**Open-shelf food delivery robot for restaurants**

**Who and why**
- Restaurants short of floor staff need dishes carried from kitchen to table and empties brought back. Waiters load and unload by hand; the robot finds its own way.

**Carrying**
- Three loading levels, 10 kg on each, 30 kg in all.
- At least 190 mm free above each level. Two levels hold a 330 × 430 mm serving tray.

**Driving**
- 1.2 m/s. Stops within 1 m when loaded, on dry or freshly mopped floor.
- Turns on the spot in a 700 mm aisle.
- Crosses 10 mm door strips forward, loaded, on a dry floor.
- Notices chair legs and table tops.
- 12 hours on a charge; charges at a dock or from a cord.

**Size and mass**
- No taller than 1,350 mm, so that staff see over it.
- No more than 60 kg empty, for two people to lift.

**People**
- Touch screen of 10 inches or more, on a VESA 75 mount.
- Emergency stop within a waiter's reach, contacts to IEC 60947-5-1. Soon after a stop, staff can roll the robot aside by hand.

**Knocks (strength, with the base held)**
- 200 N down on the end of a shelf, where a guest leans.
- 100 N on the screen's top edge, the robot's top or any guard rail.
- 200 N on the front of the base.

**Environment**
- Indoors, 5 to 35 °C, level floors. Spilt drinks must not reach the electronics.

**Business**
- 3,000 a year.
- Factory cost no more than €2,500, electronics included.

The designer's answer:

**What the aisle decides**

The 700 mm aisle fixes the plan before anything else. With two driven wheels at the tail and casters in front, a base 470 mm wide and 520 mm long turns about a point far from its nose. With the axle 180 mm behind the middle, the nose corner sweeps a circle of about 930 mm. So the driven wheels go near the middle, 30 mm behind it, with a caster near each corner. With 100 mm corner radii the nose and its bumper then sweep 334 mm, a circle of 669 mm.

**Carrying plates without blocking them**

A single mast behind the shelves is cheap, but a guest who leans with 200 N on the front edge loads one bracket with 200 N × 0.5 m = 100 N m. Four corner posts are strong and get in the way of every plate. I choose two side columns in line with the wheels. The shelf's end is then 280 mm ahead of them: 56 N m, shared by two brackets.

The lowest level is the deck over the base, at 326 mm. Two trays hang above it, with rims at 578 and 815 mm. The least free height, from deck to the screw heads under the lower tray, is 212 mm.

Inside each column stands an aluminium 6063 extrusion, 25 × 60 mm, with its deep side fore and aft. It has screw ports tapped M6 at both ends. A push of 100 N at 1,105 mm gives 100 × 0.92 / 2 = 46 N m at each foot, about 500 N in each of the two screws pulled. A bent steel crossbar joins the tops and carries the screen on a welded box-section neck.

The tray brackets are 3 mm sheet with one bend. The lean and the payload together press on each front screw with (100 × 336 + 49 × 86) / 112 = 338 N, 61 mm from the middle of the upright leg. If only the front half of the 112 mm bend works, that is 338 × 61 / (56 × 3² / 6) = 245 MPa. When the guest leans on a corner, one bracket takes nearly all of it, and that rises to 463 MPa. Mild steel yields at 235 and S355 at 355, so these are S700MC, which yields at 700. It needs a wider bend, of 5 mm inside radius. Thicker sheet would leave the bolts too short for their lock nuts. Two dowels 46 mm apart keep each bracket level: 28 N m / 0.046 m is about 610 N on each, or 56 / 0.046 = 1,220 N when the guest leans on a corner, and no bolt has to hold by friction.

**Wheels that keep their grip**

The mass budget is 45 kg empty and 75 kg loaded. Accelerating at 1 m/s², with about 15 N of rolling drag, takes 90 N, or 3.7 N m a wheel at 82.5 mm radius. A gearmotor would have to fit between the wheel and the battery. That gap is about 90 mm, and the suspension arm takes 30 of it. A direct-drive hub motor sits inside the wheel: 5 N m rated, 12 N m peak, and 140 rpm gives 1.2 m/s. Its two 6003 bearings lie either side of the tyre's middle.

Six rigid wheels would leave the drive wheels hanging over any dip, so these two are sprung. A slide on rods would cock, as the tyre runs 54 mm outboard of it. I use a trailing arm, milled from aluminium, on a 12 mm pin. Its spring gives 3.4 N/mm × 25 mm = 85 N at 165 mm from the pivot. With the wheel's own weight, that puts 150 N on the floor, and the wheel moves 10 mm each way.

The pivot lies 120 mm ahead of the wheel and 78 mm up, so driving forward presses the wheel down by 78/120 = 0.65 of its pull. At a friction of 0.6 the two wheels then pull 0.6 × 300 / (1 − 0.39) = 295 N, where a vertical slide would give 180 N. That is for door strips, and it matches the motors' peak of 291 N. Braking eases the wheels by as much. On a wet floor at 0.3 they hold 0.3 × 300 / 1.195 = 75 N: 1.0 m/s² and 0.72 m from full speed, with the rolling drag left out.

**Stopping, then letting go**

Staff must be able to push a stopped robot aside, so I fit no friction brake. The button makes the driver brake at once. After 1.9 s two relays in series cut its supply, and one of them lays it on a braking resistor, which is released about 5 s later. A wet stop takes 1.2 s, or 1.3 s at 81 kg, so the electric brake outlasts it.

**Base and shells**

The base is a 4 mm steel floor plate and a 6 mm steel upper plate, 127 mm apart on turned posts; the upper one carries columns, casters and springs. The deck plate above is 6 mm aluminium, which saves about 6 kg over steel. All three are laser cut, which needs no dies at 3,000 a year.

The lidar stands in a slot between base and deck, scans at 215 mm and sees about 210°. One depth camera looks ahead through the nose, and another looks up through the deck for table tops.

Moulding suits the shells at this volume, with 3 mm walls and draft on the deep faces. The cost aim decides how many moulds I allow. Column cover, inner panel and wheel arch each fit the other side when turned half round, so three moulds make six pieces. One tray mould serves both levels: the guard rail's two holes are plugged in the lower tray. The casters are bought and unsprung for the same reason.

Four ribs behind the bumper take a knock on the nose into the floor plate's upturned flange. The deck's seam squeezes 4 mm sponge tape to 2.6 mm. The deck plate's only opening has a collar, and no seam lies over it.

**Power and leads**

Driving a third of the time, I estimate 38 W: 456 Wh in 12 hours, against a 512 Wh lithium iron phosphate pack. Computer, servo driver, lidar, cameras and the 12.1 inch display are bought. Each motor's lead leaves through the hollow axle and has slack for the arm. Screen and stop leads climb inside the left column and cross the arch. Wheels, skirt, service panel and screen each part at a keyed plug.

**Building and mending**

The suspension goes on the floor plate. The upper plate, with casters, lidar and uprights, closes the base. Then come slot liners, front skirt, deck plate, wheel covers, columns, arch, screen and trays. Wheels and battery go in from below, before service panel, surround and decks close the base, and come out of the finished robot the same way: four screws free the hatch, and two screws and a plug free a wheel.

**Check against the brief**

- Payload, 10 kg on each of three levels: met on the trays, where 49 × 86 / 112 = 38 N on a front screw gives 38 × 61 / 84 = 28 MPa in a bracket that yields at 700; the deck is to be tested.
- Free height: met, 212 mm. Serving tray: met; the flat floor is about 370 × 490 mm, and the rail leaves some 350 mm of width in the upper tray.
- Speed: met, 1.2 m/s. Stopping: 0.42 m dry and 0.72 m wet by calculation at the budgeted 75 kg, or 0.45 m and 0.77 m at the 81 kg that the pieces point to; to be tested.
- Aisle: met on size, 669 mm. That spares 15 mm on each side, and whether the robot keeps to the middle that closely is to be tested.
- Door strips: to be tested. I expect about 13 mm on a dry floor, but only about 5 mm at a friction of 0.4 and 2 to 3 mm in reverse, so it backs up only onto its dock.
- Chair legs and table tops: to be tested.
- Running time: to be tested; the estimated 38 W takes 456 of the 512 Wh. Charging: met, with contact strips for a dock and a socket for a cord.
- Height: met, 1,212 mm. Mass: met; 45 kg is the budget, and adding up the pieces points nearer 51 kg.
- Screen: met, 12.1 inches on VESA 75.
- Emergency stop: reach met, with a standard 22 mm button on top of the arch, its head at 1,164 mm. Its contacts aren't shown to meet IEC 60947-5-1: the parts list says only 2 NC, and must name the standard before release. Rolling aside: to be tested; the brake should let go some 7 s after the button is pressed.
- Shelf end, 200 N: met at the middle of the end, with 245 MPa in the bracket and about 20 MPa in the tray, whose PC-ABS yields at about 50. At a corner one bracket takes nearly all of it: (200 × 336 + 49 × 86) / 112 = 638 N on the front screw gives 638 × 61 / 84 = 463 MPa, and S700MC yields at 700; the corner is still to be tested, and so is the deck's nose.
- Other knocks: to be tested. The crossbar sees 36 MPa from the screen's edge and the rail's rod about 90 MPa, but the screen's mount, the rail's seat in the tray, the arch shell on its posts and the nose aren't proven.
- Spills, and running at 5 to 35 °C: to be tested.
- Cost: not costed; pieces, bought parts and assembly must be priced against the €2,500 before release. Shared moulds, bought casters and laser-cut plates serve it.

The narrow base has its price. Standing free and empty, the robot tips over when pushed sideways at the top with roughly 500 N (51 kg) × 160 / 1,105 = 72 N, and leans on its springs well before that. Among guests and children that is too little: the casters must move outward, which takes a wider base with rounder corners, and ballast go low in it, as far as the aisle, the door strips, the stopping distance and the 60 kg limit allow; what push it then stands is to be tested. The payload rests on the casters, so the drive wheels gain no grip from it. Once the brake lets go, nothing holds the robot on a slope: it is for level floors only.

The model that follows doesn't have the steadier base yet. That holds up its release.

design.py (build123d, millimetres) builds the pieces and their assembly, and ends with product, the parts list, where each made piece names the folder of its shop programs. Part 1 of 5:

FILE: design.py
"""Twin-column food delivery robot. x is across it, -y ahead; the origin is on the floor under the middle of the base."""

import math
from functools import cache

from build123d import *


SIDES = (1, -1)  # the robot's left, its right
WALL = 3  # all shells
RIB = 1.8
DRAFT = 1
LONG_DRAFT = 0.7  # deep draws, ribs and bosses
PIN_DRAFT = 0.5  # cored screw holes
SHUT_OFF = 3  # where a mould's cavity slides onto its core
SEAM = 0.4  # between two shells
ROOT = WALL / 2  # inside corners between walls
WIDE_HOLE, SLOT_L = 4.8, 6.2  # M4, ISO 273 coarse; far holes of long mouldings are slots

# Base
BASE_X, BASE_Y, CORNER = 235, 260, 100  # half width, half length, corner radius
AXLE_Y = 30  # drive wheels, wheel covers and columns lie on this line
SKIRT_LOW, SKIRT_KNEE, SKIRT_TUCK = 42, 53, 30  # lower edge, and where and by what angle it turns under
BELT, SILL_TOP, SKIRT_TOP = 77, 84, 186
SKIRT_END = -60  # the front skirt meets the sill here
SKIRT_EDGE, LEDGE = 4, 26
LEDGE_CORNER = 54  # of the opening that the ledge leaves
LEDGE_SCREW_X, LEDGE_SCREW_Y, LEDGE_EAR = 216, -68, 8  # the skirt's ledge slides under two shoulder screws that stay in the upper plate
SHOULDER_D, SHOULDER_H, SHOULDER_THREAD = 5.5, 4, 5  # DIN 923 M4
NOSE_RIB_XS, BROW_RIB_XS, BROW_RIB_LOW = (-84, -28, 28, 84), (-70, 0, 70), 168  # take a knock on the nose into the floor plate and the upper plate
SKIRT_SOCKET_AT = (-60, 118)  # all the skirt's leads part here
BUMPER_Z, BUMPER_H, BUMPER_T, BUMPER_X, BUMPER_SUNK = 71, 14, 3.5, 205, 1.2
WINDOW_Z, WINDOW_W, WINDOW_H, WINDOW_R, WINDOW_LAP, WINDOW_T = 148, 110, 22, 7, 4, 2
STATUS_X, STATUS_Z, STATUS_W, STATUS_H, STATUS_R = 108, 154, 36, 18, 3
VENT_Y, VENT_Z, VENT_PITCH, VENT_L, VENT_H = -132, 139, 12, 42, 5
INTAKE_YS, INTAKE_Z, INTAKE_H, GRILLE_PITCH, GRILLE_BAR = (-146, 165), 69, 14, 12.5, 2.5
NOSE_SCREW_X, NOSE_SCREW_Z = 141, 58
SILL_SCREW_Y, SILL_SCREW_Z = -47, 63
SILL_LUG_X, SILL_LUG_Y = 45, 236
ARCH_Z, COVER_R, BAND_R = 134, 108, 128  # wheel cover and the dark band round it
COVER_X = BASE_X + SEAM + WALL
LEDGE_END = AXLE_Y + BAND_R - 6  # the cover's ledge starts here
COVER_CORNER, BULGE, BULGE_BEVEL, BULGE_FADE = 23, 6, 18, 70
COVER_PEGS, PEG_D, PEG_BEAD, PEG_HOLE, PEG_FLANGE_T = [(AXLE_Y + s * 35, 200) for s in SIDES], 5, 5.3, 8, 1.5  # rubber grommets steady the covers' tops
# A cover guards its wheel, and comes off with tools only: two steel tabs reach down behind the sill, whose screw clamps the front one, and two screws clamp its tail
COVER_TAB_YS, COVER_TAB_ZS, COVER_TAB_X, COVER_TAB_W, COVER_TAB_T = (SILL_SCREW_Y, 62), (102, 116), 229.5, 16, 3
BAND_X, BAND_SCREW_ZS = 234, (268, 279)
PANEL_X, PANEL_LOW, PANEL_TOP = 80, 75, 188  # service panel
PANEL_SCREW_X, COVER_SCREW_X, REAR_SCREW_ZS, SPOT_FACE = 68, 93, (100, 160), 0.5
STRIP_L, STRIP_H, STRIP_T, STRIP_ZS, STRIP_SCREW_X = 100, 10, 5, (134, 154), 38  # charging strips
SLEEVE_D, STRIP_WASHER_T = 6, 0.8  # terminal, washer, sleeve and strip are clamped metal to metal
SWITCH_AT, JACK_AT = (-22, 110), (26, 110)
PANEL_SOCKET_AT, PANEL_SOCKET_L, PANEL_SOCKET_RISE, PANEL_SOCKET_EARS, PANEL_BOSS_H = (-14, 144), 20, 12, 34, 8  # all the panel's leads part here

# Lidar slot
SLOT_TOP, LINER_IN, POD_X, POD_IN, POD_TOP, POD_CORNER = 227, 28, 92, 3.5, 208, 90
BULKHEAD_Y, LINER_GAP = -108, 34  # the liners stop this far either side of the uprights' middle
GUIDE_H, GUIDE_T, GUIDE_ARC = 9, 4, 80
FRONT_LINER_SCREWS = [(s * 62, y) for s in SIDES for y in (-128, -205)]
REAR_LINER_SCREWS = [(0, 219), (193, 112), (-193, 112)]
LIDAR_Y = -165

# White surround and deck
RIM_NOSE, RIM_TOP, RIM_EDGE, FLANGE = 274, 302, 14, 32
FLARE_FRONT, FLARE_REAR = 54, 14
WELLS = [(s * x, y) for s in SIDES for x, y in ((214, -135), (100, -239), (100, 239))]
BAR_W, BAR_LOW, BAR_TOP, BAR_DEEP, BAR_PROUD = 88, 254, 275.3, 11, 1.2
BAR_SEAT, BAR_HOOK_Z, BAR_LIP, BAR_LAP, BAR_PLAY = 257.5, 272.6, 2, 5, 0.2  # the bar straddles the wall and hooks under the flange, so both halves of the surround shut it in
DECK_X, DECK_Y, DECK_CORNER, DECK_LEAN, DECK_EDGE = 227, 251, 93, 9, 8
DECK_LOW, DECK_TOP, DECK_LIP, DECK_GAP = 268, 326, 283, 0.5  # the decks stand on their posts, this far over the surround
DECK_FALL_Y, DECK_CREASE_Y, DECK_CREASE_Z = -80, -194, 315
DECK_NOTCH_Y, DECK_NOTCH_END, DECK_NOTCH_R, DECK_FLARE = -100, 116, 4, 28
GROOVE_Y, GROOVE_L, GROOVE_W, GROOVE_DEEP = 134, 280, 12, 3
POCKET_L, POCKET_W = 56, 26
OVAL_Y, OVAL_L, OVAL_W, OVAL_R, OVAL_T, OVAL_SUNK = -219, 56, 16, 7.5, 1, 0.5  # the window in the deck's nose
SIGHT_L, SIGHT_W, UP_CAMERA, UP_CAMERA_GAP, UP_CAMERA_HOLES = 40, 7, (50, 14, 8), 0.5, 36  # under it a depth camera looks up and ahead, at table tops and arms
STAND_X, STAND_T, STAND_W, STAND_FOOT, STAND_SCREWS = 32, 2, 18, 24, [(48, -214), (48, -198)]  # that camera stands on the deck plate, so the deck slides off with no lead on it
DENT_X, DENT_Y, DENT_L, DENT_W, DENT_DEEP = 120, -233, 56, 7, 0.6  # a shallow slot at each end of the nose
DIMPLE_Y, DIMPLE_L, DIMPLE_W = -168, 28, 10  # and a small oval behind the crease
POCKETS, GROOVE_WELLS = [(s * 150, 186) for s in SIDES], [(s * 126, GROOVE_Y) for s in SIDES]
DECK_RIB_XS, DECK_RIB_YS = (-126, -63, 0, 63, 126), (-120, -45, 30, 90)
DECK_POSTS = POCKETS + GROOVE_WELLS + [(s * DECK_RIB_XS[-1], DECK_RIB_YS[1]) for s in SIDES]
FOOT_WINDOW_Z = 296  # above this the dark feet are open toward the uprights
DECK_SEAM_Y, DECK_FLANGE_LOW = 148, 314  # behind the groove the deck is parted, to slide out fore and aft
SEAL_T, SEAL_H, SEAL_GAP = 4, 6, 2.6  # sponge tape, squeezed between the flanges of that seam

# Columns and arch
COLUMN_LOW, COLUMN_TOP, COLUMN_HALF = 356, 999, 70
COLUMN_OUT = BASE_X - (COLUMN_LOW - SLOT_TOP) * math.tan(math.radians(DRAFT))
COLUMN_SEAM, COLUMN_IN, PANEL_EDGE = 202, 193, 6
COLUMN_SCREW_DY, COLUMN_SCREW_ZS = 38, (378, 567, 804, 942)
PANEL_SCREW_ZS = (528, 765)
COVER_RIB_ZS, COVER_RIB_GAP = (440, 660, 880), 0.5  # under a push the ribs come down on the upright
REBATE_L, REBATE_MIN = 2.5, 0.3  # inside a shell's open end, with sides that lean for the core
PANEL_GROOVE_DY, MIC_DY, MIC_ZS = 46, 63, (948, 960)
ARCH_TOP, ARCH_SEAM, ARCH_UNDER = 1125, 1097, 1055
ARCH_R, ARCH_SEAM_R, ARCH_UNDER_R = 84, 50, 38
ARCH_SCREW_Z, ARCH_BOSSES = 1011, [(s * 140, AXLE_Y + k * 38) for s in SIDES for k in SIDES]
FACE_SCREW_X, FACE_SCREW_Z, ARCH_STANDOFF_H = 95, 1082, 8  # screw heads in the arch's dark front
INSERT_D, INSERT_L, INSERT_BOSS = 5.6, 8, 11.4  # the hole of an M4 heat-set insert, whose knurl is 6.3
RECESS_X, RECESS_L, RECESS_W = -118, 70, 44
STOP_X = 92

# Trays and screen
TRAY_W, TRAY_L, TRAY_CORNER, TRAY_H, TRAY_WALL, TRAY_LEAN = 384, 504, 34, 21, 3.5, 4
TRAY_ZS, KEEL = (578, 815), 33  # rims; depth from the rim to the bracket
KEEL_XS, KEEL_YS = [s * x for s in SIDES for x in (15, 45, 75, 102, 118, 134, 150, 164)], (-200, -150, -100, -45, -8, 30, 68, 105, 160)
KEEL_RIB, KEEL_FRONT, KEEL_REAR, KEEL_END = 2.2, -130, 140, 244  # the ribs keep their depth well past the brackets
TRAY_SCREW_X, TRAY_SCREW_DY = 134, 56
BRACKET_T, BRACKET_NECK, BRACKET_HALF, BRACKET_END, BRACKET_RISE = 3, 56, 84, 96, 22
BRACKET_BEND, BRACKET_SHOULDER = 112, -20  # under the tray the leg widens, to carry a hand that leans on the tray's end
BRACKET_BEND_R = 5  # inside: S700MC may crack at a tighter one
BRACKET_BOLT_DY, BRACKET_BOLT_RISE = 12.5, 11
BRACKET_DOWEL_DY, BRACKET_DOWEL_DROP = 23, 21  # two dowels keep the tray level, whatever the bolts' friction
DOWEL_D, DOWEL_L, DOWEL_PRESS, DOWEL_HOLE = 4, 8, 0.02, 4.1  # ISO 2338 m6
RAIL_D, RAIL_X, RAIL_YS, RAIL_RISE, RAIL_R, RAIL_HOLE = 8, 175, (-40, -186), 39, 16, 8.6
SCREEN_AT, SCREEN_LEAN = (0, -112.5, 1128.5), 37
SCREEN_W, SCREEN_H, SCREEN_T, SCREEN_CORNER, SCREEN_EDGE = 304, 210, 28, 20, 10
VIEW_W, VIEW_H, EYE_V = 262, 164, 94.5  # 12.1 inch, 1280 x 800: its active area is 261.1 x 163.2
LCD_W, LCD_H, LCD_T, LCD_ROOM = 276, 178, 6, 1.1
LCD_TAPE_W, LCD_TAPE_T = 5, 0.5  # foam tape holds the display, and lets the bezel grow past the glass as they warm
BEZEL_GAP = 0.6  # to the housing: room for the gate's vestige
BEZEL_BOSSES = [(s * 112, k * 93.5) for s in SIDES for k in SIDES]
VESA, VESA_V = 75, -44  # VESA MIS-D 75, M4
NECK_W, NECK_H, NECK_WALL, NECK_END = 50, 25, 2, 12

# Chassis
FLOOR_Z, FLOOR_T, POST_H, POST_D = 46, 4, 127, 16
FLOOR_TOP = FLOOR_Z + FLOOR_T
UPPER_Z, UPPER_T = FLOOR_TOP + POST_H, 6  # steel: it carries columns, casters and springs
UPPER_TOP = UPPER_Z + UPPER_T
SLOT_POST_H, DECK_PLATE_T, DECK_POST_H = 45, 6, 75
DECK_PLATE_Z = UPPER_TOP + SLOT_POST_H
DECK_PLATE_TOP = DECK_PLATE_Z + DECK_PLATE_T
DECK_SEAT = DECK_PLATE_TOP + DECK_POST_H
NOSE_POSTS = [(s * 86, -218) for s in SIDES]
SLOT_POSTS = [(s * x, y) for s in SIDES for x, y in ((192, -92), (90, 135), (86, 213))]
NOSE_FLANGE_Y, NOSE_FLANGE_TOP, SIDE_TAB_X, TAB_TOP = -250, 92, COVER_TAB_X - COVER_TAB_T, 72
UPRIGHT_IN, UPRIGHT_T, UPRIGHT_W, UPRIGHT_TOP, UPRIGHT_WALL, UPRIGHT_LAND = 196.5, 25, 60, 1068, 3, 6
UPRIGHT_OUT, UPRIGHT_X = UPRIGHT_IN + UPRIGHT_T, UPRIGHT_IN + UPRIGHT_T / 2
UPRIGHT_PORTS = [(s * 7, k * 23) for s in SIDES for k in SIDES]
FOOT_BOLT_Z, FOOT_SCREW_X, FOOT_SCREW_DY = 250, 172, 18
CROSSBAR_T, CROSSBAR_HALF, CROSSBAR_LIP, CROSSBAR_LIP_X = 3, 57.7, 24, 175
REAR_FRAME_X, REAR_FRAME_LOW, REAR_FRAME_T, REAR_FRAME_SCREWS = 101, 88, 3, [(s * 45, 217) for s in SIDES]
LIGHT_L, LIGHT_W, LIGHT_HOLES, LIGHT_BOSS, PCB_T = 64, 20, 54, 9, 1.6
BAR_LIGHT_Y, BAR_STANDOFF_H = -238, 25

# Wheels and suspension
TRACK, WHEEL_D, TYRE_W = 390, 165, 45
AXLE_Z = WHEEL_D / 2
CASTER_X, CASTER_Y = 160, 182
# Each wheel trails on its carrier, whose pivot lies 120 ahead of it and 78 above the floor. The wheel's own pull presses it down by 0.65 of that pull,
# which gives grip at a sill; braking eases it by as much, which keeps the rear casters down.
CARRIER_X, PIVOT_Y, PIVOT_Z, PIVOT_D, SWING = 141, -90, 78, 12, 4.8  # degrees: 10 up and down at the wheel
CARRIER_T, CARRIER_LOW, CARRIER_TOP, CARRIER_NOSE, CARRIER_TAIL = 30, 66, 101, -102, 90
PIVOT_W, PIVOT_L, PIVOT_H, PIVOT_BASE, PIVOT_PRESS, PIVOT_FLOAT = 50, 36, 40, 12, 0.02, 0.5
BUSH_OD, BUSH_L, BUSH_FLANGE, BUSH_T = 14, 15, 20, 1
ROD_Y, ROD_D, ROD_HEAD_D, ROD_NECK, ROD_HOLE, BUFFER_T = 75, 10, 20, 60, 14, 12  # the rod guides the spring and carries both buffers; the carrier's tail clears it
# 3.4 N/mm, 85 N as fitted: a drive wheel at rest presses with 150 N, and the casters keep two fifths of the empty robot's weight
SPRING_WIRE, SPRING_OD, SPRING_COILS, SPRING_FREE, SPRING_SEAT, SPRING_STEP = 2.5, 27, 8, 118, 84, 58
SPRING_FITTED = UPPER_Z - SPRING_SEAT
WELL_X, WELL_END = 97, 55  # the floor plate is open beside each wheel, for axle, cap and a hand at the wheel's plug
WHEEL_SOCKET_X, WHEEL_SOCKET_Y, WHEEL_SOCKET_L, WHEEL_SOCKET_RISE, WHEEL_SOCKET_EARS = 100, -92, 30, 14, 44
CAP_L, CAP_T, CAP_SCREW_DY = 44, 10, 15  # with the cap off, the wheel drops out below

# Hub motor: z runs outward along the axle from the tyre's middle
DRUM_D, DRUM_BORE, DRUM_WALL, DRUM_FLANGE_D, DRUM_FLANGE_T = 134, 126, 3.5, 150, 8
DRUM_MOUTH = -TYRE_W / 2 - DRUM_FLANGE_T
LID_T, LID_SPIGOT, HUB_PCD, HUB_SCREWS, HUB_BOSS = 4, 3, 141, 6, 43
BEARING_D, BEARING_OD, BEARING_W, BEARING_ZS, BEARING_RELIEF = 17, 35, 10, (-33, 8), 29  # 6003-2RS
STACK_LOW, STACK_HIGH, STATOR_SEAT, STATOR_Z = -13, 11, 20, -10
ROTOR_YOKE, MAGNET_T, AIR_GAP = 3.5, 1.5, 0.5  # the steel ring behind the magnets carries all their flux, as the drum is aluminium
STATOR_D = DRUM_BORE - 2 * (ROTOR_YOKE + MAGNET_T + AIR_GAP)
BEARING_SEAT, BEARING_HOUSING, STATOR_PRESS = 16.99, 34.98, 0.04  # g6: the standing inner rings slide; N7; the stator's interference
SHIM_T, END_FLOAT = 1, 0.05  # side thrust goes through one bearing into the axle's shoulder, or through the other and a shim into its collar; the shim is picked to leave this float
COLLAR_Z = BEARING_ZS[0] + BEARING_W + SHIM_T + END_FLOAT
AXLE_END, AXLE_STUB, AXLE_COLLAR, AXLE_FLATS, AXLE_BORE = -74, 16.8, 22, 14, 9
AXLE_SPOT_D, AXLE_SPOT_AT = 10, 10.2  # the spot face that the port's drill starts on, and how far along the port it lies
AXLE_PORT_D, AXLE_PORT_Z, AXLE_PORT_SLANT = 8, -24, 45  # where the port meets the axis; it slants, so that the lead bends at three diameters
AXLE_NECK = (CARRIER_X - TRACK / 2 - CARRIER_T / 2 - 0.2, CARRIER_X - TRACK / 2 + CARRIER_T / 2 + 0.2)
CAP_SEAT = AXLE_Z - AXLE_FLATS / 2
TYRE_HOLES, TYRE_HOLE_D, SIPE_W, SIPE_DEEP = 36, 6, 1.5, 2  # sipes between the cushion holes break the film on a wet floor

# Casters: 65 x 24 polyurethane, plate 60 x 60, holes 48 x 48
CASTER_D, CASTER_W, CASTER_H, CASTER_TRAIL = 65, 24, 87, 22
CASTER_PLATE, CASTER_HOLES, CASTER_T, CASTER_RACE, CASTER_RACE_H, CASTER_HUB, CASTER_PIN = 60, 48, 2, 40, 8, 28, 6
CASTER_ROOM, BLOCK_W = 56, 62
CASTERS = [(s * CASTER_X, k * CASTER_Y) for k in (-1, 1) for s in SIDES]
CASTER_BOLTS = [(x + s * CASTER_HOLES / 2, y + k * CASTER_HOLES / 2) for x, y in CASTERS for s in SIDES for k in SIDES]

# Electrics
BATTERY_W, BATTERY_L, BATTERY_H, BATTERY_Y = 140, 244.4, 122.4, 17
BATTERY_TOP, BATTERY_START, BATTERY_END = FLOOR_Z + BATTERY_H, BATTERY_Y - BATTERY_L / 2, BATTERY_Y + BATTERY_L / 2
HATCH_T, HATCH_LIP, HATCH_LIP_X, HATCH_SCREW_X, HATCH_SCREW_DY = 3, 16, 56, 84, 96  # the pack goes in from below, and stands on the hatch
FOAM_T, FOAM_SQUEEZE = 10, 3.3
STRAP_W, STRAP_T, STRAP_SCREW_X, PAD_W, PAD_R = 60, 2, 85, 132, 4
STRAP_Z = BATTERY_TOP + FOAM_T - FOAM_SQUEEZE
DRIVER_W, DRIVER_L, DRIVER_H, DRIVER_Y = 150, 97, 31, -160
FUSE_AT, GUARD_AT, RELAYS_AT, UNIT_EARS = (-79, 173), (79, 173), [(s * 104, 92) for s in SIDES], 54
RESISTORS_AT, RESISTOR_HOLES = [(s * 150, 20) for s in SIDES], (19.8, 18.3)  # brake and precharge: 25 W in aluminium cases, cooled by the upper plate
BRAKE_RELAY_AT, BRAKE_RELAY, BRAKE_RELAY_HOLES, BRAKE_RELAY_BASE = (152, -66), (44.5, 57.5, 23), 47.6, 3  # a solid-state relay in the standard panel case
COMPUTER_W, COMPUTER_L, COMPUTER_H, COMPUTER_Y = 160, 110, 42, -45
POWER_W, POWER_L, POWER_Y, CONTROL_W, CONTROL_L, CONTROL_Y, STANDOFF_H, PCB_EDGE = 120, 80, 195, 110, 64, -150, 8, 4.5
CAMERA_W, CAMERA_H, CAMERA_BACK, CAMERA_HOLES, CAMERA_BRACKET_T = 90, 25, -228, 45, 3
CAMERA_SCREWS = [(s * 22, -212) for s in SIDES]
LIDAR_D, LIDAR_BASE_H, LIDAR_H, LIDAR_HOLES = 76, 22, 41, 40


# ---------------------------------------------------------------- Helpers

UP, DOWN = (Align.CENTER, Align.CENTER, Align.MIN), (Align.CENTER, Align.CENTER, Align.MAX)
FAR = 600


def tan(degrees):
    return math.tan(math.radians(degrees))


def outline(corners, inset=0):
    """A face through corners (u, v) or (u, v, radius), listed anticlockwise, and set in by inset."""
    points, edges, arcs = [Vector(*c[:2]) for c in corners], [], []
    for k, (corner, p) in enumerate(zip(corners, points)):
        a, b = (p - points[k - 1]).normalized(), (points[(k + 1) % len(points)] - p).normalized()
        turn = math.atan2(a.cross(b).Z, a.dot(b))
        inward = Vector(-a.Y - b.Y, a.X + b.X).normalized()
        p += inward * (inset / math.cos(turn / 2))
        r = max(corner[2] - inset * math.copysign(1, turn), 0) if len(corner) > 2 else 0
        run = r * abs(math.tan(turn / 2))
        arcs.append((p - a * run, p + inward * math.copysign(r / math.cos(turn / 2) - r, turn), p + b * run))
    for arc, after in zip(arcs, arcs[1:] + arcs[:1]):
        if (arc[0] - arc[2]).length > 1e-6:
            edges.append(Edge.make_three_point_arc(*arc))
        if (arc[2] - after[0]).length > 1e-6:
            edges.append(Edge.make_line(arc[2], after[0]))
    return Face(Wire(edges))


def oblong(u0, u1, v0, v1, r=0, inset=0):
    return outline([(u, v, r) if r else (u, v) for u, v in ((u0, v0), (u1, v0), (u1, v1), (u0, v1))], inset)


def centred(u, v, w, h, r=0, inset=0):
    return oblong(u - w / 2, u + w / 2, v - h / 2, v + h / 2, r, inset)


def disc(u, v, d):
    return Face(Wire.make_circle(d / 2, Plane((u, v, 0))))


def both_sides(half):
    """The corners of a symmetric outline from those of its +u half."""
    return half + [(-c[0], *c[1:]) for c in reversed(half)]


def bent(path, t, r=0):
    """The section of a sheet that lies to the left of the path, bent to an inside radius of r, or else of one thickness."""
    points, near, far = [Vector(*p) for p in path], [], []
    ways = [(b - a).normalized() for a, b in zip(points, points[1:])]
    for p, a, b in zip(points, ways[:1] + ways, ways + ways[-1:]):
        turn = round(a.cross(b).Z)
        q = p + Vector(-a.Y - b.Y, a.X + b.X) * (t if turn else t / 2)
        near.append((p.X, p.Y, (r or t) + t * (1 + turn) / 2) if turn else (p.X, p.Y))
        far.append((q.X, q.Y, (r or t) + t * (1 - turn) / 2) if turn else (q.X, q.Y))
    return outline(near + far[::-1])


def pad(face, axis, start, end, lean=0):
    """The face, drawn in the two other coordinates, from start to end along x, y or z; its sides lean in by that angle on the way."""
    plane = {"x": Plane.YZ.offset(start), "y": Plane.XZ.offset(-start), "z": Plane.XY.offset(start)}[axis]
    way = Vector(*[float(axis == name) for name in "xyz"]) * (end - start)
    solid = Solid.extrude(plane * face, way)
    if not lean:
        return solid
    walls = [f for f in solid.faces() if abs(f.normal_at().dot(way)) < 1e-6]
    return solid.draft(walls, Plane(plane.origin, z_dir=way), lean)


def rib(u0, u1, v0, v1, axis, start, end, t=RIB):
    """A rib along u or v, whichever is longer, t thick at its root."""
    du, dv = (0, t / 2) if abs(u1 - u0) > abs(v1 - v0) else (t / 2, 0)
    return pad(oblong(min(u0, u1) - du, max(u0, u1) + du, min(v0, v1) - dv, max(v0, v1) + dv), axis, start, end, LONG_DRAFT)


def peg(u, v, d, axis, start, end, lean=0):
    return pad(disc(u, v, d), axis, start, end, lean)


def turned(profile):
    """The solid of a half section (radius, z) about z."""
    return Solid.revolve(Face(Wire.make_polygon([(r, 0, z) for r, z in profile])), 360, Axis.Z)


def flipped(shape):
    return shape.mirror(Plane.YZ)


def rim_edges(solid, is_wall, keep):
    """The edges that bound the faces picked by is_wall, as far as keep takes their middles."""
    edges = [e for f in solid.faces() if is_wall(f) for e in f.edges()]
    return [e for e in edges if sum(e.is_same(o) for o in edges) == 1 and keep(e @ 0.5)]


def facing(at, way, x_dir=None):
    """The place of a part whose own z points that way."""
    return Plane(at, x_dir=x_dir, z_dir=way).location


# ---------------------------------------------------------------- Base shells
# Each shell is its body less the same body set in by the wall; t is that inset.

NOSE_RUN = BASE_Y + SKIRT_END
WINDOW_FACE = -BASE_Y + WALL
LEDGE_TOP = SKIRT_TOP + 2 * LEDGE_EAR * tan(LONG_DRAFT)  # at its rear end
POD_CENTRE = (BASE_X - LINER_IN - POD_CORNER, -BASE_Y + LINER_IN + POD_CORNER)
POD_LIGHT = Pos(*POD_CENTRE, POD_TOP - WALL - LIGHT_BOSS - PCB_T) * Rot(0, 0, 45) * Pos(0, 24 - POD_CORNER)
BAR_LIGHT = Pos(0, BAR_LIGHT_Y, DECK_PLATE_TOP + BAR_STANDOFF_H)
STATUS_LIGHT = facing((STATUS_X, WINDOW_FACE + LIGHT_BOSS + 2 + PCB_T, STATUS_Z), (0, -1, 0), (-1, 0, 0))


def light_bosses(place):
    return [(place * Pos(s * LIGHT_HOLES / 2, 0, PCB_T)).position for s in SIDES]


def nose_plan(t):
    return outline(both_sides([(BASE_X - NOSE_RUN * tan(DRAFT), -BASE_Y, CORNER), (BASE_X + 20 * tan(DRAFT), SKIRT_END + 20)]), t)


def nose_side(t):
    fall = NOSE_RUN * tan(LONG_DRAFT)
    low = SKIRT_LOW - (5 if t else 0)
    return outline([(-BASE_Y - NOSE_RUN, low + 2 * fall), (SKIRT_END + NOSE_RUN, low - fall),
                    (SKIRT_END + NOSE_RUN, LEDGE_TOP - t + fall), (-BASE_Y - NOSE_RUN, LEDGE_TOP - t - 2 * fall)])


@cache
def front_skirt_body(t):
    knee = SKIRT_KNEE + t * tan(SKIRT_TUCK / 2)
    with BuildPart() as body:
        add(pad(nose_plan(t), "z", knee, SKIRT_TOP + 10))
        add(pad(nose_plan(t), "z", knee, SKIRT_LOW - 10, SKIRT_TUCK))
        add(pad(nose_side(t), "x", -FAR, FAR), mode=Mode.INTERSECT)
        top = body.faces().sort_by(Axis.Z)[-1]
        fillet(top.edges().filter_by(lambda e: (e @ 0.5).Y < SKIRT_END), SKIRT_EDGE - t)
        for s in SIDES:  # screw wells
            add(peg(s * NOSE_SCREW_X, NOSE_SCREW_Z, 8.6 + 1.4 * t, "y", -BASE_Y - 1, NOSE_FLANGE_Y - WALL + t, DRAFT), mode=Mode.SUBTRACT)
    return body.part


def front_skirt_opening():
    half = BASE_X - LEDGE
    plan = outline(both_sides([(half - (NOSE_RUN - LEDGE) * tan(DRAFT), LEDGE - BASE_Y, LEDGE_CORNER), (half + 20 * tan(DRAFT), SKIRT_END + 20)]))
    return pad(plan, "z", SKIRT_TOP - 20, SKIRT_TOP + 100)


def grille(y, z, count, h):
    """The windows of an intake, between its upright bars."""
    return [centred(y + (n - (count - 1) / 2) * GRILLE_PITCH, z, GRILLE_PITCH - GRILLE_BAR, h, 1.5) for n in range(count)]


def front_skirt_vents(side):
    slots = [centred(VENT_Y, VENT_Z + k * VENT_PITCH / 2, VENT_L, VENT_H, VENT_H / 2) for k in SIDES] + grille(INTAKE_YS[0], INTAKE_Z, 5, INTAKE_H)
    return [pad(slot, "x", side * (BASE_X - 12), side * (BASE_X + 60)) for slot in slots]


def bumper_band(inner, outer, gap=0):
    """What lies between two insets of the nose, at the bumper's height."""
    with BuildPart() as band:
        add(pad(nose_plan(outer) - nose_plan(inner), "z", BUMPER_Z - BUMPER_H, BUMPER_Z + BUMPER_H))
        add(pad(centred(0, BUMPER_Z, 2 * BUMPER_X, BUMPER_H, 4, gap), "y", -BASE_Y - 10, -BASE_Y + 45, DRAFT), mode=Mode.INTERSECT)
    return band.part


def make_front_skirt():
    with BuildPart() as skirt:
        add(front_skirt_body(0))
        add(front_skirt_body(WALL), mode=Mode.SUBTRACT)
        split(bisect_by=Plane.XZ.offset(-SKIRT_END), keep=Keep.TOP)
        add(front_skirt_opening(), mode=Mode.SUBTRACT)
        add(bumper_band(BUMPER_SUNK, -5), mode=Mode.SUBTRACT)
        for side in SIDES:
            add(front_skirt_vents(side), mode=Mode.SUBTRACT)
            x, y, r = side * LEDGE_SCREW_X, LEDGE_SCREW_Y - 4, SHOULDER_D / 2 + 0.2  # open slots: the skirt pulls off once its two nose screws are out
            add(pad(outline([(x - r, y, r - 0.2), (x + r, y, r - 0.2), (x + r + 0.5, SKIRT_END + 2), (x - r - 0.5, SKIRT_END + 2)]), "z", UPPER_Z, SKIRT_TOP + 2), mode=Mode.SUBTRACT)
        add([rib(x, x, NOSE_SCREW_Z + 2, NOSE_FLANGE_TOP - 2, "y", WINDOW_FACE - 1, NOSE_FLANGE_Y - 0.2) for x in NOSE_RIB_XS])
        add([rib(x, x, BROW_RIB_LOW, UPPER_TOP - 1, "y", WINDOW_FACE - 1, 0.7 - LINER_Y) for x in BROW_RIB_XS])
        for p in light_bosses(STATUS_LIGHT):
            add(peg(p.X, p.Z, 6, "y", WINDOW_FACE - 1, p.Y, LONG_DRAFT))
            add(peg(p.X, p.Z, 2.3, "y", p.Y, p.Y - 10, PIN_DRAFT), mode=Mode.SUBTRACT)
        with BuildSketch(Plane.XZ.offset(BASE_Y + 1)):
            with Locations((0, WINDOW_Z)):
                RectangleRounded(WINDOW_W, WINDOW_H, WINDOW_R)
            with Locations((STATUS_X, STATUS_Z)):
                RectangleRounded(STATUS_W, STATUS_H, STATUS_R)
            with Locations((0, BUMPER_Z)):  # the bumper's lead
                Circle(3)
            with Locations(*[(s * NOSE_SCREW_X, NOSE_SCREW_Z) for s in SIDES]):
                Circle(2.25)
        extrude(amount=-16, mode=Mode.SUBTRACT)
    return skirt.part


def make_pane(w, h, r, lens=0):
    """A window that fills its opening and is bonded behind the wall by its flange; z = 0 is the wall's inner face."""
    with BuildPart() as pane:
        add(pad(centred(0, 0, w + 2 * WINDOW_LAP, h + 2 * WINDOW_LAP, r + WINDOW_LAP), "z", 0, -WINDOW_T, DRAFT))
        add(pad(centred(0, 0, w, h, r, 0.2), "z", 0, WALL - 0.5, DRAFT))
        add(pad(centred(0, 0, w, h, r, 0.2 + WINDOW_T), "z", -WINDOW_T, WALL - 0.5 - WINDOW_T, DRAFT), mode=Mode.SUBTRACT)
        if lens:
            add(peg(0, 0, lens, "z", WALL - 0.5, WALL + 0.3, 20))
            add(peg(0, 0, lens - 5, "z", WALL + 0.3, WALL - 0.5, 20), mode=Mode.SUBTRACT)
    return pane.part


def make_camera_window():
    return make_pane(WINDOW_W, WINDOW_H, WINDOW_R, lens=17)


def make_status_lens():
    return make_pane(STATUS_W, STATUS_H, STATUS_R)


@cache
def sill_body(t):
    knee = SKIRT_KNEE + t * tan(SKIRT_TUCK / 2)
    plan = lambda z: outline(both_sides([(BASE_X, SKIRT_END - 60), (BASE_X, BASE_Y - 1, CORNER)]), t + (SILL_TOP - z) * tan(DRAFT))
    with BuildPart() as body:
        add(pad(plan(SILL_TOP + 5), "z", SILL_TOP + 5, knee, DRAFT))
        add(pad(plan(knee), "z", knee, SKIRT_LOW - (5 if t else 0), SKIRT_TUCK))
    return body.part


def sill_holes(side):
    shapes = [*grille(INTAKE_YS[1], INTAKE_Z - 1, 4, INTAKE_H - 2), disc(SILL_SCREW_Y, SILL_SCREW_Z, 4.5)]
    holes = [pad(shape, "x", side * (BASE_X - 14), side * (BASE_X + 60)) for shape in shapes]
    return holes + [peg(SILL_SCREW_Y, SILL_SCREW_Z, 8.6, "x", side * (COVER_TAB_X + WALL), side * (BASE_X + 60))]


def sill_bounds():
    return pad(oblong(-FAR, FAR, SKIRT_END + SEAM, FAR), "z", SILL_TOP, 0, LONG_DRAFT)


def make_sill():
    with BuildPart() as sill:
        add(sill_body(0))
        add(sill_body(WALL), mode=Mode.SUBTRACT)
        for s in SIDES:  # a pad and a rib for the covers' tabs, and lugs under the floor plate's tail
            for y, w in zip(COVER_TAB_YS, (14, RIB)):
                add(pad(centred(s * (COVER_TAB_X + 2), y, 4, w), "z", FLOOR_Z, SILL_SCREW_Z + 7, PIN_DRAFT) & sill_body(WALL / 2))
            add(pad(oblong(s * SILL_LUG_X - 7, s * SILL_LUG_X + 7, SILL_LUG_Y - 6, BASE_Y - 5, 2), "z", SKIRT_LOW, FLOOR_Z, DRAFT) & sill_body(WALL / 2))
            add(peg(s * SILL_LUG_X, SILL_LUG_Y, 4.5, "z", SKIRT_LOW, FLOOR_TOP), mode=Mode.SUBTRACT)
            add(sill_holes(s), mode=Mode.SUBTRACT)
        add(sill_bounds(), mode=Mode.INTERSECT)
    return sill.part


def cover_plan(t):
    rear = lambda x: BASE_Y + WALL + (REAR_FRAME_X - x) * tan(LONG_DRAFT)
    return outline([(0, -200), (COVER_X, -200), (COVER_X, rear(COVER_X), CORNER + WALL), (0, rear(0))], t)


def cover_panel(inset=0):
    front, rear, top = AXLE_Y - COVER_R, AXLE_Y + COVER_R, ARCH_Z + COVER_R
    return outline([(front, BELT, COVER_CORNER), (rear, BELT, COVER_CORNER), (rear, top, COVER_R), (front, top, COVER_R)], inset)


@cache
def cover_bulge():
    with BuildPart() as bulge:
        add(pad(cover_panel(1.5), "x", COVER_X, COVER_X + BULGE, math.degrees(math.atan2(BULGE_BEVEL, BULGE))))
        rear = AXLE_Y + COVER_R
        add(pad(outline([(COVER_X + 0.3, rear), (COVER_X + 2 * BULGE, rear - 2 * BULGE_FADE), (FAR, rear)]), "z", 0, FAR), mode=Mode.SUBTRACT)
    return bulge.part


def cover_opening():
    """Inside the cover's ledge, whose free edges lean for the mould's shut-off"""
    wall, x, r = COVER_X - WALL, COVER_X - WALL - LEDGE, CORNER - LEDGE
    rear = lambda u: BASE_Y - LEDGE + (x - r - u) * tan(SHUT_OFF)
    plan = outline([(0, -200), (wall, -200), (wall, LEDGE_END), (x, LEDGE_END + LEDGE * tan(SHUT_OFF)), (x, rear(x), r), (0, rear(0))])
    return pad(plan, "z", 100, 320)


@cache
def cover_room(t):
    """What lies inside the wheel cover, and in front of and below it."""
    grow, end = (COVER_X - PANEL_X + 20) * tan(LONG_DRAFT), LEDGE_END - 1
    side = outline([(-150, 0), (FAR, 0), (FAR, SKIRT_TOP - t), (end, SKIRT_TOP - t), (end, 300), (-150, 300)], -grow)
    with BuildPart() as room:
        add(pad(side, "x", PANEL_X - 20, COVER_X, LONG_DRAFT))
        add(pad(cover_plan(t), "z", -10, 320), mode=Mode.INTERSECT)
        under_ledge = room.faces().filter_by(lambda f: f.normal_at().Z > 0.9).sort_by(Axis.Z)[0]
        fillet(under_ledge.edges().filter_by(lambda e: (e @ 0.5).Y > end + 3 and (e @ 0.5).X > PANEL_X), ROOT)
        add(Pos(-t, 0, 0) * cover_bulge())
        add(cover_opening())
    return room.part


@cache
def cover_body():
    grow = (COVER_X - PANEL_X) * tan(LONG_DRAFT)
    side = cover_panel(-grow) + oblong(AXLE_Y, FAR, BELT, SKIRT_TOP, inset=-grow)
    with BuildPart() as body:
        add(pad(side.face(), "x", PANEL_X, COVER_X + 1, LONG_DRAFT))
        add(pad(cover_plan(0), "z", 0, FAR), mode=Mode.INTERSECT)
        add(cover_bulge())
    return body.part


def cover_screw_holes():
    seat = BASE_Y + WALL - SPOT_FACE
    return [peg(COVER_SCREW_X, z, d, "y", start, BASE_Y + 60) for z in REAR_SCREW_ZS for d, start in ((3.6, BASE_Y - 1), (7, seat))]


def make_left_wheel_cover():
    with BuildPart() as cover:
        add(cover_body())
        add(cover_room(WALL), mode=Mode.SUBTRACT)
        for y, z in COVER_PEGS:
            add(peg(y, z, 7.5, "x", COVER_X + BULGE - 1.5, BAND_X + PEG_FLANGE_T, LONG_DRAFT))
            add(peg(y, z, PEG_D, "x", BAND_X + PEG_FLANGE_T, BAND_X - 5, PIN_DRAFT))
            add(facing((BAND_X - 5, y, z), (-1, 0, 0)) * turned([(0, 0), (PEG_D / 2 - 0.1, 0), (PEG_BEAD / 2, 0.5), (PEG_D / 2 - 0.3, 2), (0, 2)]))  # a bead behind the grommet
            add(peg(y, z, 2.3, "x", BAND_X - 7, BAND_X + 7, PIN_DRAFT), mode=Mode.SUBTRACT)
        for y in COVER_TAB_YS:  # bosses for the tabs
            for z in COVER_TAB_ZS:
                add(peg(y, z, 7.2, "x", COVER_X + BULGE - 1.5, COVER_TAB_X, LONG_DRAFT))
                add(peg(y, z, 2.8, "x", COVER_TAB_X, COVER_X + BULGE - WALL + 0.5, PIN_DRAFT), mode=Mode.SUBTRACT)
        add(cover_screw_holes(), mode=Mode.SUBTRACT)
    return cover.part


def make_right_wheel_cover():
    with BuildPart() as cover:
        add(make_left_wheel_cover())
        mirror(about=Plane.YZ, mode=Mode.REPLACE)
    return cover.part


def make_cover_tab():
    with BuildPart() as tab:
        with BuildSketch():
            add(oblong(-COVER_TAB_W / 2, COVER_TAB_W / 2, SILL_SCREW_Z - 7, COVER_TAB_ZS[1] + 6, 4))
            with Locations(*[(0, z) for z in COVER_TAB_ZS]):
                Circle(2, mode=Mode.SUBTRACT)
            with Locations((0, SILL_SCREW_Z)):
                Circle(2.5, mode=Mode.SUBTRACT)
        extrude(amount=COVER_TAB_T)
    return tab.part


def band_body(t):
    body = peg(0, ARCH_Z, 2 * (BAND_R - SEAM - t + (0.1 if t else 0)), "x", UPRIGHT_OUT - (5 if t else 0), BAND_X - t, DRAFT)
    return body.fillet(ROOT, body.edges().group_by(Axis.X)[-1]) if t else body


def band_bounds():
    return pad(oblong(-FAR, FAR, SKIRT_TOP + 1, FAR), "x", UPRIGHT_OUT - 1, BAND_X + 1, SHUT_OFF)


def make_wheel_arch():
    """Drawn about the column's middle, so that one piece serves both sides."""
    with BuildPart() as arch:
        add(band_body(0))
        add(pad(oblong(-22, 22, ARCH_Z + BAND_R - 12, BAND_SCREW_ZS[1] + 7, 6), "x", UPRIGHT_OUT, UPRIGHT_OUT + WALL))
        add(band_body(WALL), mode=Mode.SUBTRACT)
        add(band_bounds(), mode=Mode.INTERSECT)
        with BuildSketch(Plane.YZ.offset(UPRIGHT_OUT)):
            with Locations(*[(0, z) for z in BAND_SCREW_ZS]):
                Circle(2.25)
            with Locations(*[(y - AXLE_Y, z) for y, z in COVER_PEGS]):
                Circle(PEG_HOLE / 2)
        extrude(amount=20, mode=Mode.SUBTRACT)
    return arch.part


PANEL_BOSSES = [(PANEL_SOCKET_AT[0] + s * PANEL_SOCKET_EARS / 2, PANEL_SOCKET_AT[1]) for s in SIDES]


def make_service_panel():
    half = PANEL_X - SEAM
    with BuildPart() as panel:
        add(pad(oblong(-half, half, PANEL_LOW, PANEL_TOP, 1), "y", BASE_Y, BASE_Y + WALL))
        add(pad(oblong(-half + 1, half - 1, PANEL_TOP - WALL, PANEL_TOP), "y", BASE_Y, BASE_Y - LEDGE, LONG_DRAFT))
        fillet(panel.edges().filter_by(Axis.X).filter_by_position(Axis.Y, BASE_Y - 0.1, BASE_Y + 0.1).filter_by_position(Axis.Z, PANEL_TOP - WALL - 0.1, PANEL_TOP - 1), ROOT)
        with BuildSketch(Plane.XZ.offset(-BASE_Y)):
            with Locations(*[(s * PANEL_SCREW_X, z) for s in SIDES for z in REAR_SCREW_ZS]):
                Circle(1.8)
            with Locations(*[(s * STRIP_SCREW_X, z) for s in SIDES for z in STRIP_ZS]):
                Circle(SLEEVE_D / 2 + 0.1)
            with Locations(SWITCH_AT):
                Circle(23 / 2)
            with Locations(JACK_AT):
                Circle(8.2 / 2)
        extrude(amount=-WALL, mode=Mode.SUBTRACT)
        add(peg(*SWITCH_AT, 32, "y", BASE_Y, BASE_Y + 0.5), mode=Mode.SUBTRACT)  # the switch snaps into 2.5 mm
        for x, z in PANEL_BOSSES:
            add(peg(x, z, 6, "y", BASE_Y, BASE_Y - PANEL_BOSS_H, LONG_DRAFT))
            add(peg(x, z, 2.3, "y", BASE_Y - PANEL_BOSS_H, BASE_Y + 0.5, PIN_DRAFT), mode=Mode.SUBTRACT)
    return panel.part


# ---------------------------------------------------------------- Lidar slot

LINER_X, LINER_Y = BASE_X - LINER_IN, BASE_Y - LINER_IN
LINER_FLOOR, LINER_TOP = UPPER_TOP + WALL, DECK_PLATE_Z - SEAM
REAR_LINER_Y = AXLE_Y + LINER_GAP


@cache
def pod_body(t):
    back = BULKHEAD_Y - 2
    plan = outline([(POD_X, -LINER_Y, 10), (LINER_X, -LINER_Y, POD_CORNER), (LINER_X, back, 10), (POD_X, back, 10)], t + POD_IN)
    body = pad(plan, "z", UPPER_TOP + (-2 if t else 1), POD_TOP - t, DRAFT)
    return body.fillet(ROOT, body.edges().group_by(Axis.Z)[-1]) if t else body


def guide_sector(low, high, inner, outer, gap=0, lean=DRAFT):
    """A piece of ring about the left pod's corner, between two radii."""
    turn = [math.radians(-45 + s * GUIDE_ARC / 2) for s in (-1, 1)]
    wedge = outline([(0, 0), *[(200 * math.cos(a), 200 * math.sin(a)) for a in turn]], gap)
    return Pos(*POD_CENTRE) * pad(((disc(0, 0, 2 * outer) - disc(0, 0, 2 * inner)) & wedge).face(), "z", low, high, lean)


def guide_notch():
    return guide_sector(POD_TOP - GUIDE_H, POD_TOP + 1, POD_CORNER - 4 - GUIDE_T, POD_CORNER + 3, -0.2, -SHUT_OFF)


def make_front_liner():
    x, end = LINER_X - 2, AXLE_Y - LINER_GAP
    floor = outline(both_sides([(x, -LINER_Y, LEDGE_CORNER - 2), (x, BULKHEAD_Y)]))
    wing = [(x, BULKHEAD_Y - 2), (x, end), (x - 3.4, end), (x - 3.4, BULKHEAD_Y + 1.4, ROOT)]
    bulkhead = outline(both_sides(wing))
    with BuildPart() as liner:
        add(pad(floor, "z", UPPER_TOP, LINER_FLOOR))
        add(pad(bulkhead, "z", UPPER_TOP, LINER_TOP, LONG_DRAFT))
        add([pod_body(0), flipped(pod_body(0))])
        floor_top = liner.faces().filter_by(Plane.XY).filter_by_position(Axis.Z, LINER_FLOOR - 0.1, LINER_FLOOR + 0.1).sort_by(SortBy.AREA)[-1]
        fillet([e for pod in floor_top.inner_wires() for e in pod.edges()] + [floor_top.edges().sort_by(SortBy.LENGTH)[-1]], ROOT)
        for turn in (lambda s: s, flipped):
            add(turn(pod_body(WALL)), mode=Mode.SUBTRACT)
            add(turn(guide_notch()), mode=Mode.SUBTRACT)
            for p in light_bosses(POD_LIGHT):
                add(turn(peg(p.X, p.Y, 6, "z", POD_TOP - 2, p.Z, LONG_DRAFT)))
                add(turn(peg(p.X, p.Y, 2.3, "z", p.Z, p.Z + LIGHT_BOSS)), mode=Mode.SUBTRACT)
        with BuildSketch(Plane.XY.offset(UPPER_TOP)):
            add(oblong(-40, 40, -BASE_Y - 40, LIDAR_Y + 40, 39))  # the lidar slides out forward
            with Locations(*FRONT_LINER_SCREWS):
                Circle(2.25)
        extrude(amount=WALL, mode=Mode.SUBTRACT)
    return liner.part


def make_corner_light():
    with BuildPart() as guide:
        add(Pos(-POD_CENTRE[0], -POD_CENTRE[1]) * guide_sector(POD_TOP - GUIDE_H, POD_TOP - 1, POD_CORNER - 3.5 - GUIDE_T + 0.5, POD_CORNER - 3))
    return guide.part


def rear_liner_body(t):
    plan = outline(both_sides([(LINER_X, REAR_LINER_Y - 20), (LINER_X, LINER_Y, CORNER - LINER_IN)]), t)
    return pad(plan, "z", DECK_PLATE_Z + 5, UPPER_TOP + t, DRAFT)


def rear_liner_bounds():
    return pad(oblong(-FAR, FAR, REAR_LINER_Y, FAR), "z", LINER_TOP, UPPER_TOP - 20, SHUT_OFF)

def make_rear_liner():
    with BuildPart() as liner:
        add(rear_liner_body(0))
        add(rear_liner_body(WALL), mode=Mode.SUBTRACT)
        add(rear_liner_bounds(), mode=Mode.INTERSECT)
        with BuildSketch(Plane.XY.offset(UPPER_TOP)):  # leaves a flange with three lugs
            add(outline(both_sides([(LINER_X, 0), (LINER_X, LINER_Y, CORNER - LINER_IN)]), 9))
            with Locations(*REAR_LINER_SCREWS):
                Circle(8, mode=Mode.SUBTRACT)
            with Locations(REAR_LINER_SCREWS[0]):
                Circle(WIDE_HOLE / 2)
            with Locations(*REAR_LINER_SCREWS[1:]):
                SlotOverall(SLOT_L, WIDE_HOLE)
        extrude(amount=WALL, mode=Mode.SUBTRACT)
    return liner.part


# ---------------------------------------------------------------- Surround and deck

COLUMN_FRONT, COLUMN_REAR = AXLE_Y - COLUMN_HALF, AXLE_Y + COLUMN_HALF
RIM_SLOPE = (RIM_TOP - RIM_NOSE) / (BASE_Y + COLUMN_FRONT - FLARE_FRONT)


def rim_height(y):
    return RIM_NOSE + (y + BASE_Y) * RIM_SLOPE


def foot_back(z):
    """The back of a column's foot leans, as the moulds of surround and decks shut along it"""
    return COLUMN_REAR + (COLUMN_LOW - z) * tan(SHUT_OFF)


def surround_side(t, column=True):
    """The rim's top line; with column, it sweeps up into the column's foot."""
    lean, top = tan(DRAFT), COLUMN_LOW + 30
    front = COLUMN_FRONT - 46 * lean
    foot = [(foot_back(RIM_TOP), RIM_TOP, FLARE_REAR), (foot_back(top), top), (COLUMN_FRONT + 30 * lean, top), (front, rim_height(front), FLARE_FRONT)]
    return outline([(-300, 200), (300, 200), (300, RIM_TOP), *(foot if column else [(COLUMN_FRONT - FLARE_FRONT, RIM_TOP)]), (-300, rim_height(-300))], t)


@cache
def surround_body(t):
    low = SLOT_TOP - (5 if t else 0)
    with BuildPart() as body:
        add(pad(oblong(-BASE_X, BASE_X, -BASE_Y, BASE_Y, CORNER, t - (SLOT_TOP - low) * tan(DRAFT)), "z", low, COLUMN_LOW + (10 if t else 5), DRAFT))
        add(pad(surround_side(t), "x", -FAR, FAR), mode=Mode.INTERSECT)
        upright = lambda f: abs(f.normal_at().Z) < 0.1 and (abs(f.center().X) > 100 or abs(f.center().Y) > 200)
        fillet(rim_edges(body.part, upright, lambda p: low + 1 < p.Z < COLUMN_LOW + 4), RIM_EDGE - t)
        for x, y in WELLS:
            add(peg(x, y, 11.6 + 1.4 * t, "z", RIM_TOP + 5, DECK_PLATE_TOP + WALL - t, LONG_DRAFT), mode=Mode.SUBTRACT)
    return body.part


def surround_opening():
    return pad(oblong(-BASE_X, BASE_X, -BASE_Y, BASE_Y, CORNER, FLANGE - 1), "z", 240, COLUMN_LOW + 60, DRAFT)


def surround_arches():
    return peg(AXLE_Y, ARCH_Z, 2 * BAND_R, "x", -FAR, FAR) - pad(centred(0, 0, 2 * BASE_X - 20, 2 * FAR), "z", 0, FAR)


def bar_notch():
    return pad(centred(0, -BASE_Y - 10, BAR_W + 1, 20 + 2 * BAR_DEEP + 1), "z", RIM_NOSE + 8, BAR_SEAT, DRAFT)


def surround_half():
    # The ring is parted on the centre line, under the light bar, as the melt doesn't run right round it
    return pad(oblong(0.1, FAR, -FAR, FAR), "z", SLOT_TOP, COLUMN_LOW, PIN_DRAFT)


def surround_mouth():
    """The open end of a half has leaning edges, for the mould's shut-off: a rebate's at the nose, a gusset's at the tail"""
    nose = WALL - BASE_Y - (BAR_SEAT - SLOT_TOP) * (tan(SHUT_OFF) - tan(DRAFT))
    return pad(oblong(-10, FAR, nose, BASE_Y - WALL - REBATE_MIN), "z", SLOT_TOP, COLUMN_LOW, SHUT_OFF)


def surround_rebate():
    return surround_mouth() & pad(oblong(-20, REBATE_L, -FAR, 0), "z", SLOT_TOP, BAR_SEAT, PIN_DRAFT)


def make_left_surround():
    with BuildPart() as gusset:
        add(pad(oblong(0, RIB, BASE_Y - RIM_EDGE, BASE_Y), "z", SLOT_TOP, RIM_TOP, -LONG_DRAFT))
        add(surround_mouth(), mode=Mode.SUBTRACT)
    with BuildPart() as surround:
        add(surround_body(0))
        add(surround_body(WALL) - gusset.part, mode=Mode.SUBTRACT)
        add(surround_half(), mode=Mode.INTERSECT)
        add([surround_opening(), surround_arches(), bar_notch(), surround_rebate()], mode=Mode.SUBTRACT)
        with BuildSketch(Plane.XY.offset(DECK_PLATE_TOP)):
            with Locations(*WELLS[:2]):
                Circle(WIDE_HOLE / 2)
            with Locations(WELLS[2]):
                SlotOverall(SLOT_L, WIDE_HOLE, rotation=90)
        extrude(amount=WALL, mode=Mode.SUBTRACT)
    return surround.part


def make_right_surround():
    with BuildPart() as surround:
        add(make_left_surround())
        mirror(about=Plane.YZ, mode=Mode.REPLACE)
    return surround.part


def bar_section():
    front, back, wall = -BASE_Y - BAR_PROUD, -BASE_Y + BAR_DEEP + BAR_PLAY, -BASE_Y + (BAR_SEAT - SLOT_TOP) * tan(DRAFT)
    outer, inner, roof = wall - BAR_PLAY, wall + WALL + BAR_PLAY, BAR_SEAT + WALL
    groove = [(front, BAR_LOW), (outer, BAR_LOW), (outer, BAR_SEAT), (inner, BAR_SEAT), (inner, BAR_LOW), (inner + BAR_LIP, BAR_LOW), (inner + BAR_LIP, roof, 1), (front + WALL, roof, 1)]
    hook = [(back - BAR_LIP, BAR_TOP - WALL), (back - BAR_LIP, BAR_HOOK_Z - BAR_LIP), (back + BAR_LAP, BAR_HOOK_Z - BAR_LIP), (back + BAR_LAP, BAR_HOOK_Z), (back, BAR_HOOK_Z), (back, BAR_TOP)]
    return outline([*groove, (front + WALL, BAR_TOP - WALL, 7), *hook, (front, BAR_TOP, 7 + WALL)])


def make_light_bar():
    with BuildPart() as bar:
        add(pad(bar_section(), "x", SEAM - BAR_W / 2, BAR_W / 2 - SEAM))
    return bar.part


def deck_side(t):
    return outline([(-300, 200), (300, 200), (300, DECK_TOP), (DECK_FALL_Y, DECK_TOP, 200), (DECK_CREASE_Y, DECK_CREASE_Z, 24),
                    (-2 * DECK_Y - DECK_CREASE_Y, 2 * DECK_LIP - DECK_CREASE_Z)], t)


def deck_foot(t):
    """The left column's dark foot, which flares into the deck."""
    lean, top = tan(DRAFT), COLUMN_LOW + (10 if t else 5)
    knee = COLUMN_IN - (COLUMN_LOW - DECK_TOP) * lean
    front = outline([(140, 300), (260, 300), (260, top + 5), (COLUMN_IN + (top + 5 - COLUMN_LOW) * lean, top + 5), (knee, DECK_TOP - 0.6, DECK_FLARE), (140, DECK_TOP - 0.6)], t)
    with BuildPart() as foot:
        add(pad(surround_side(t + 1), "x", 150, 210))
        add(pad(front, "y", -FAR, FAR), mode=Mode.INTERSECT)
        add(pad(oblong(0, FAR, DECK_NOTCH_Y, 120), "z", DECK_TOP - 12, top), mode=Mode.INTERSECT)
    return foot.part


def deck_notch(t):
    x = COLUMN_SEAM - 0.8 - 14 * tan(DRAFT)
    return pad(oblong(x, FAR, DECK_NOTCH_Y, DECK_NOTCH_END, DECK_NOTCH_R, -t), "z", COLUMN_LOW + 14, 240, DRAFT)


def deck_wells(t):
    return [peg(x, y, 13.2 + 1.4 * t, "z", DECK_TOP + 1, DECK_SEAT + WALL - t, DRAFT) for x, y in GROOVE_WELLS]


def deck_hollow(plan, floor, t):
    hollow = pad(plan, "z", DECK_TOP + 1, floor - t, 5)
    return hollow.fillet(ROOT + t, hollow.edges().group_by(Axis.Z)[0])


@cache
def deck_body(t):
    low = DECK_LOW - (5 if t else 0)
    inset = t / math.cos(math.radians(DECK_LEAN)) - (DECK_LOW - low) * tan(DECK_LEAN)
    with BuildPart() as body:
        add(pad(oblong(-DECK_X, DECK_X, -DECK_Y, DECK_Y, DECK_CORNER, inset), "z", low, DECK_TOP + 5, DECK_LEAN))
        add(pad(deck_side(t), "x", -FAR, FAR), mode=Mode.INTERSECT)
        fillet(rim_edges(body.part, lambda f: abs(f.normal_at().Z) < 0.3, lambda p: p.Z > low + 1), DECK_EDGE - t)
        add([deck_notch(t), flipped(deck_notch(t))], mode=Mode.SUBTRACT)
        if t:
            fillet(rim_edges(body.part, lambda f: abs(f.normal_at().Z) < tan(2 * DRAFT), lambda p: p.Z > low + 1), ROOT)
        foot = deck_foot(t) - deck_notch(t)
        add([foot, flipped(foot)])
        add(deck_hollow(centred(0, GROOVE_Y, GROOVE_L, GROOVE_W, 5, -t), DECK_TOP - GROOVE_DEEP, t), mode=Mode.SUBTRACT)
        add([deck_hollow(centred(x, y, POCKET_L, POCKET_W, 11, -t), DECK_SEAT + WALL, t) for x, y in POCKETS], mode=Mode.SUBTRACT)
        if t:
            ceiling = body.faces().filter_by(Plane.XY).filter_by_position(Axis.Z, DECK_TOP - t - 0.1, DECK_TOP - t + 0.1).sort_by(SortBy.AREA)[-1]
            fillet([e for wire in ceiling.inner_wires() for e in wire.edges()], ROOT)
        add(deck_wells(t), mode=Mode.SUBTRACT)
    return body.part


def deck_windows():
    window = pad(oblong(COLUMN_IN + 1, BASE_X, COLUMN_FRONT + 6, foot_back(FOOT_WINDOW_Z) - 7), "z", FOOT_WINDOW_Z, COLUMN_LOW, SHUT_OFF)
    return [window, flipped(window)]


def deck_underside():
    return pad(surround_side(-DECK_GAP, column=False), "x", -FAR, FAR)


SEAM_X, SEAM_KNEE = UPRIGHT_IN - 0.5, COLUMN_REAR + 4


def deck_plan(way, inset):
    """What lies ahead of (-1) or behind (1) the deck's seam, which turns forward at each end and runs out under the column."""
    seam = both_sides([(FAR, COLUMN_REAR - 8), (SEAM_X, COLUMN_REAR - 8), (SEAM_X, SEAM_KNEE), (SEAM_X - DECK_SEAM_Y + SEAM_KNEE, DECK_SEAM_Y, 10)])
    return outline([*seam, (-FAR, -FAR), (FAR, -FAR)] if way < 0 else [*seam[::-1], (FAR, FAR), (-FAR, FAR)], inset)


def deck_bounds(way):
    return pad(deck_plan(way, SEAM / 2 - (DECK_TOP - DECK_LOW) * tan(PIN_DRAFT)), "z", DECK_LOW, COLUMN_LOW, PIN_DRAFT)


def seam_strip(way, inset, t, top, low, lean=0):
    """A wall that follows the seam under the deck, from column to column."""
    with BuildPart() as strip:
        add(pad(deck_plan(way, inset), "z", top, low, lean))
        add(pad(deck_plan(way, inset + t), "z", top, low, -lean), mode=Mode.SUBTRACT)
        add(pad(oblong(-SEAM_X - 4, SEAM_X + 4, SEAM_KNEE + 1, DECK_SEAM_Y + 10), "z", top, low, lean), mode=Mode.INTERSECT)
    return strip.part


def deck_flange(way):
    return seam_strip(way, SEAL_GAP / 2, RIB, DECK_TOP - WALL + 1, DECK_FLANGE_LOW, PIN_DRAFT)


def make_deck_seal():  # drawn as thick as it is sold
    return seam_strip(-1, SEAL_GAP / 2 + 0.05 - SEAL_T, SEAL_T, DECK_FLANGE_LOW + 0.5 + SEAL_H, DECK_FLANGE_LOW + 0.5)


NOSE_SLOPE = math.degrees(math.atan2(DECK_CREASE_Z - DECK_LIP, DECK_CREASE_Y + DECK_Y))
OVAL, DENTS = (Pos(0, y, DECK_LIP + (y + DECK_Y) * tan(NOSE_SLOPE)) * Rot(NOSE_SLOPE, 0, 0) for y in (OVAL_Y, DENT_Y))
FALL_SLOPE = math.degrees(math.atan2(DECK_TOP - DECK_CREASE_Z, DECK_FALL_Y - DECK_CREASE_Y))
DIMPLE = Pos(0, DIMPLE_Y, DECK_CREASE_Z + (DIMPLE_Y - DECK_CREASE_Y) * tan(FALL_SLOPE)) * Rot(FALL_SLOPE, 0, 0)
UP_CAMERA_FACE = OVAL * Pos(0, 0, -WALL - UP_CAMERA_GAP)


def oval(inset=0):
    return centred(0, 0, OVAL_L, OVAL_W, OVAL_R, inset)


def oval_hollows():
    """The window's seat, and the camera's sight hole under it, which widens enough to draw upward."""
    return [OVAL * pad(oval(-0.2), "z", -OVAL_SUNK, 1, -45), OVAL * pad(centred(0, 0, SIGHT_L, SIGHT_W, 2), "z", -WALL, 0, -NOSE_SLOPE - 2 * DRAFT)]
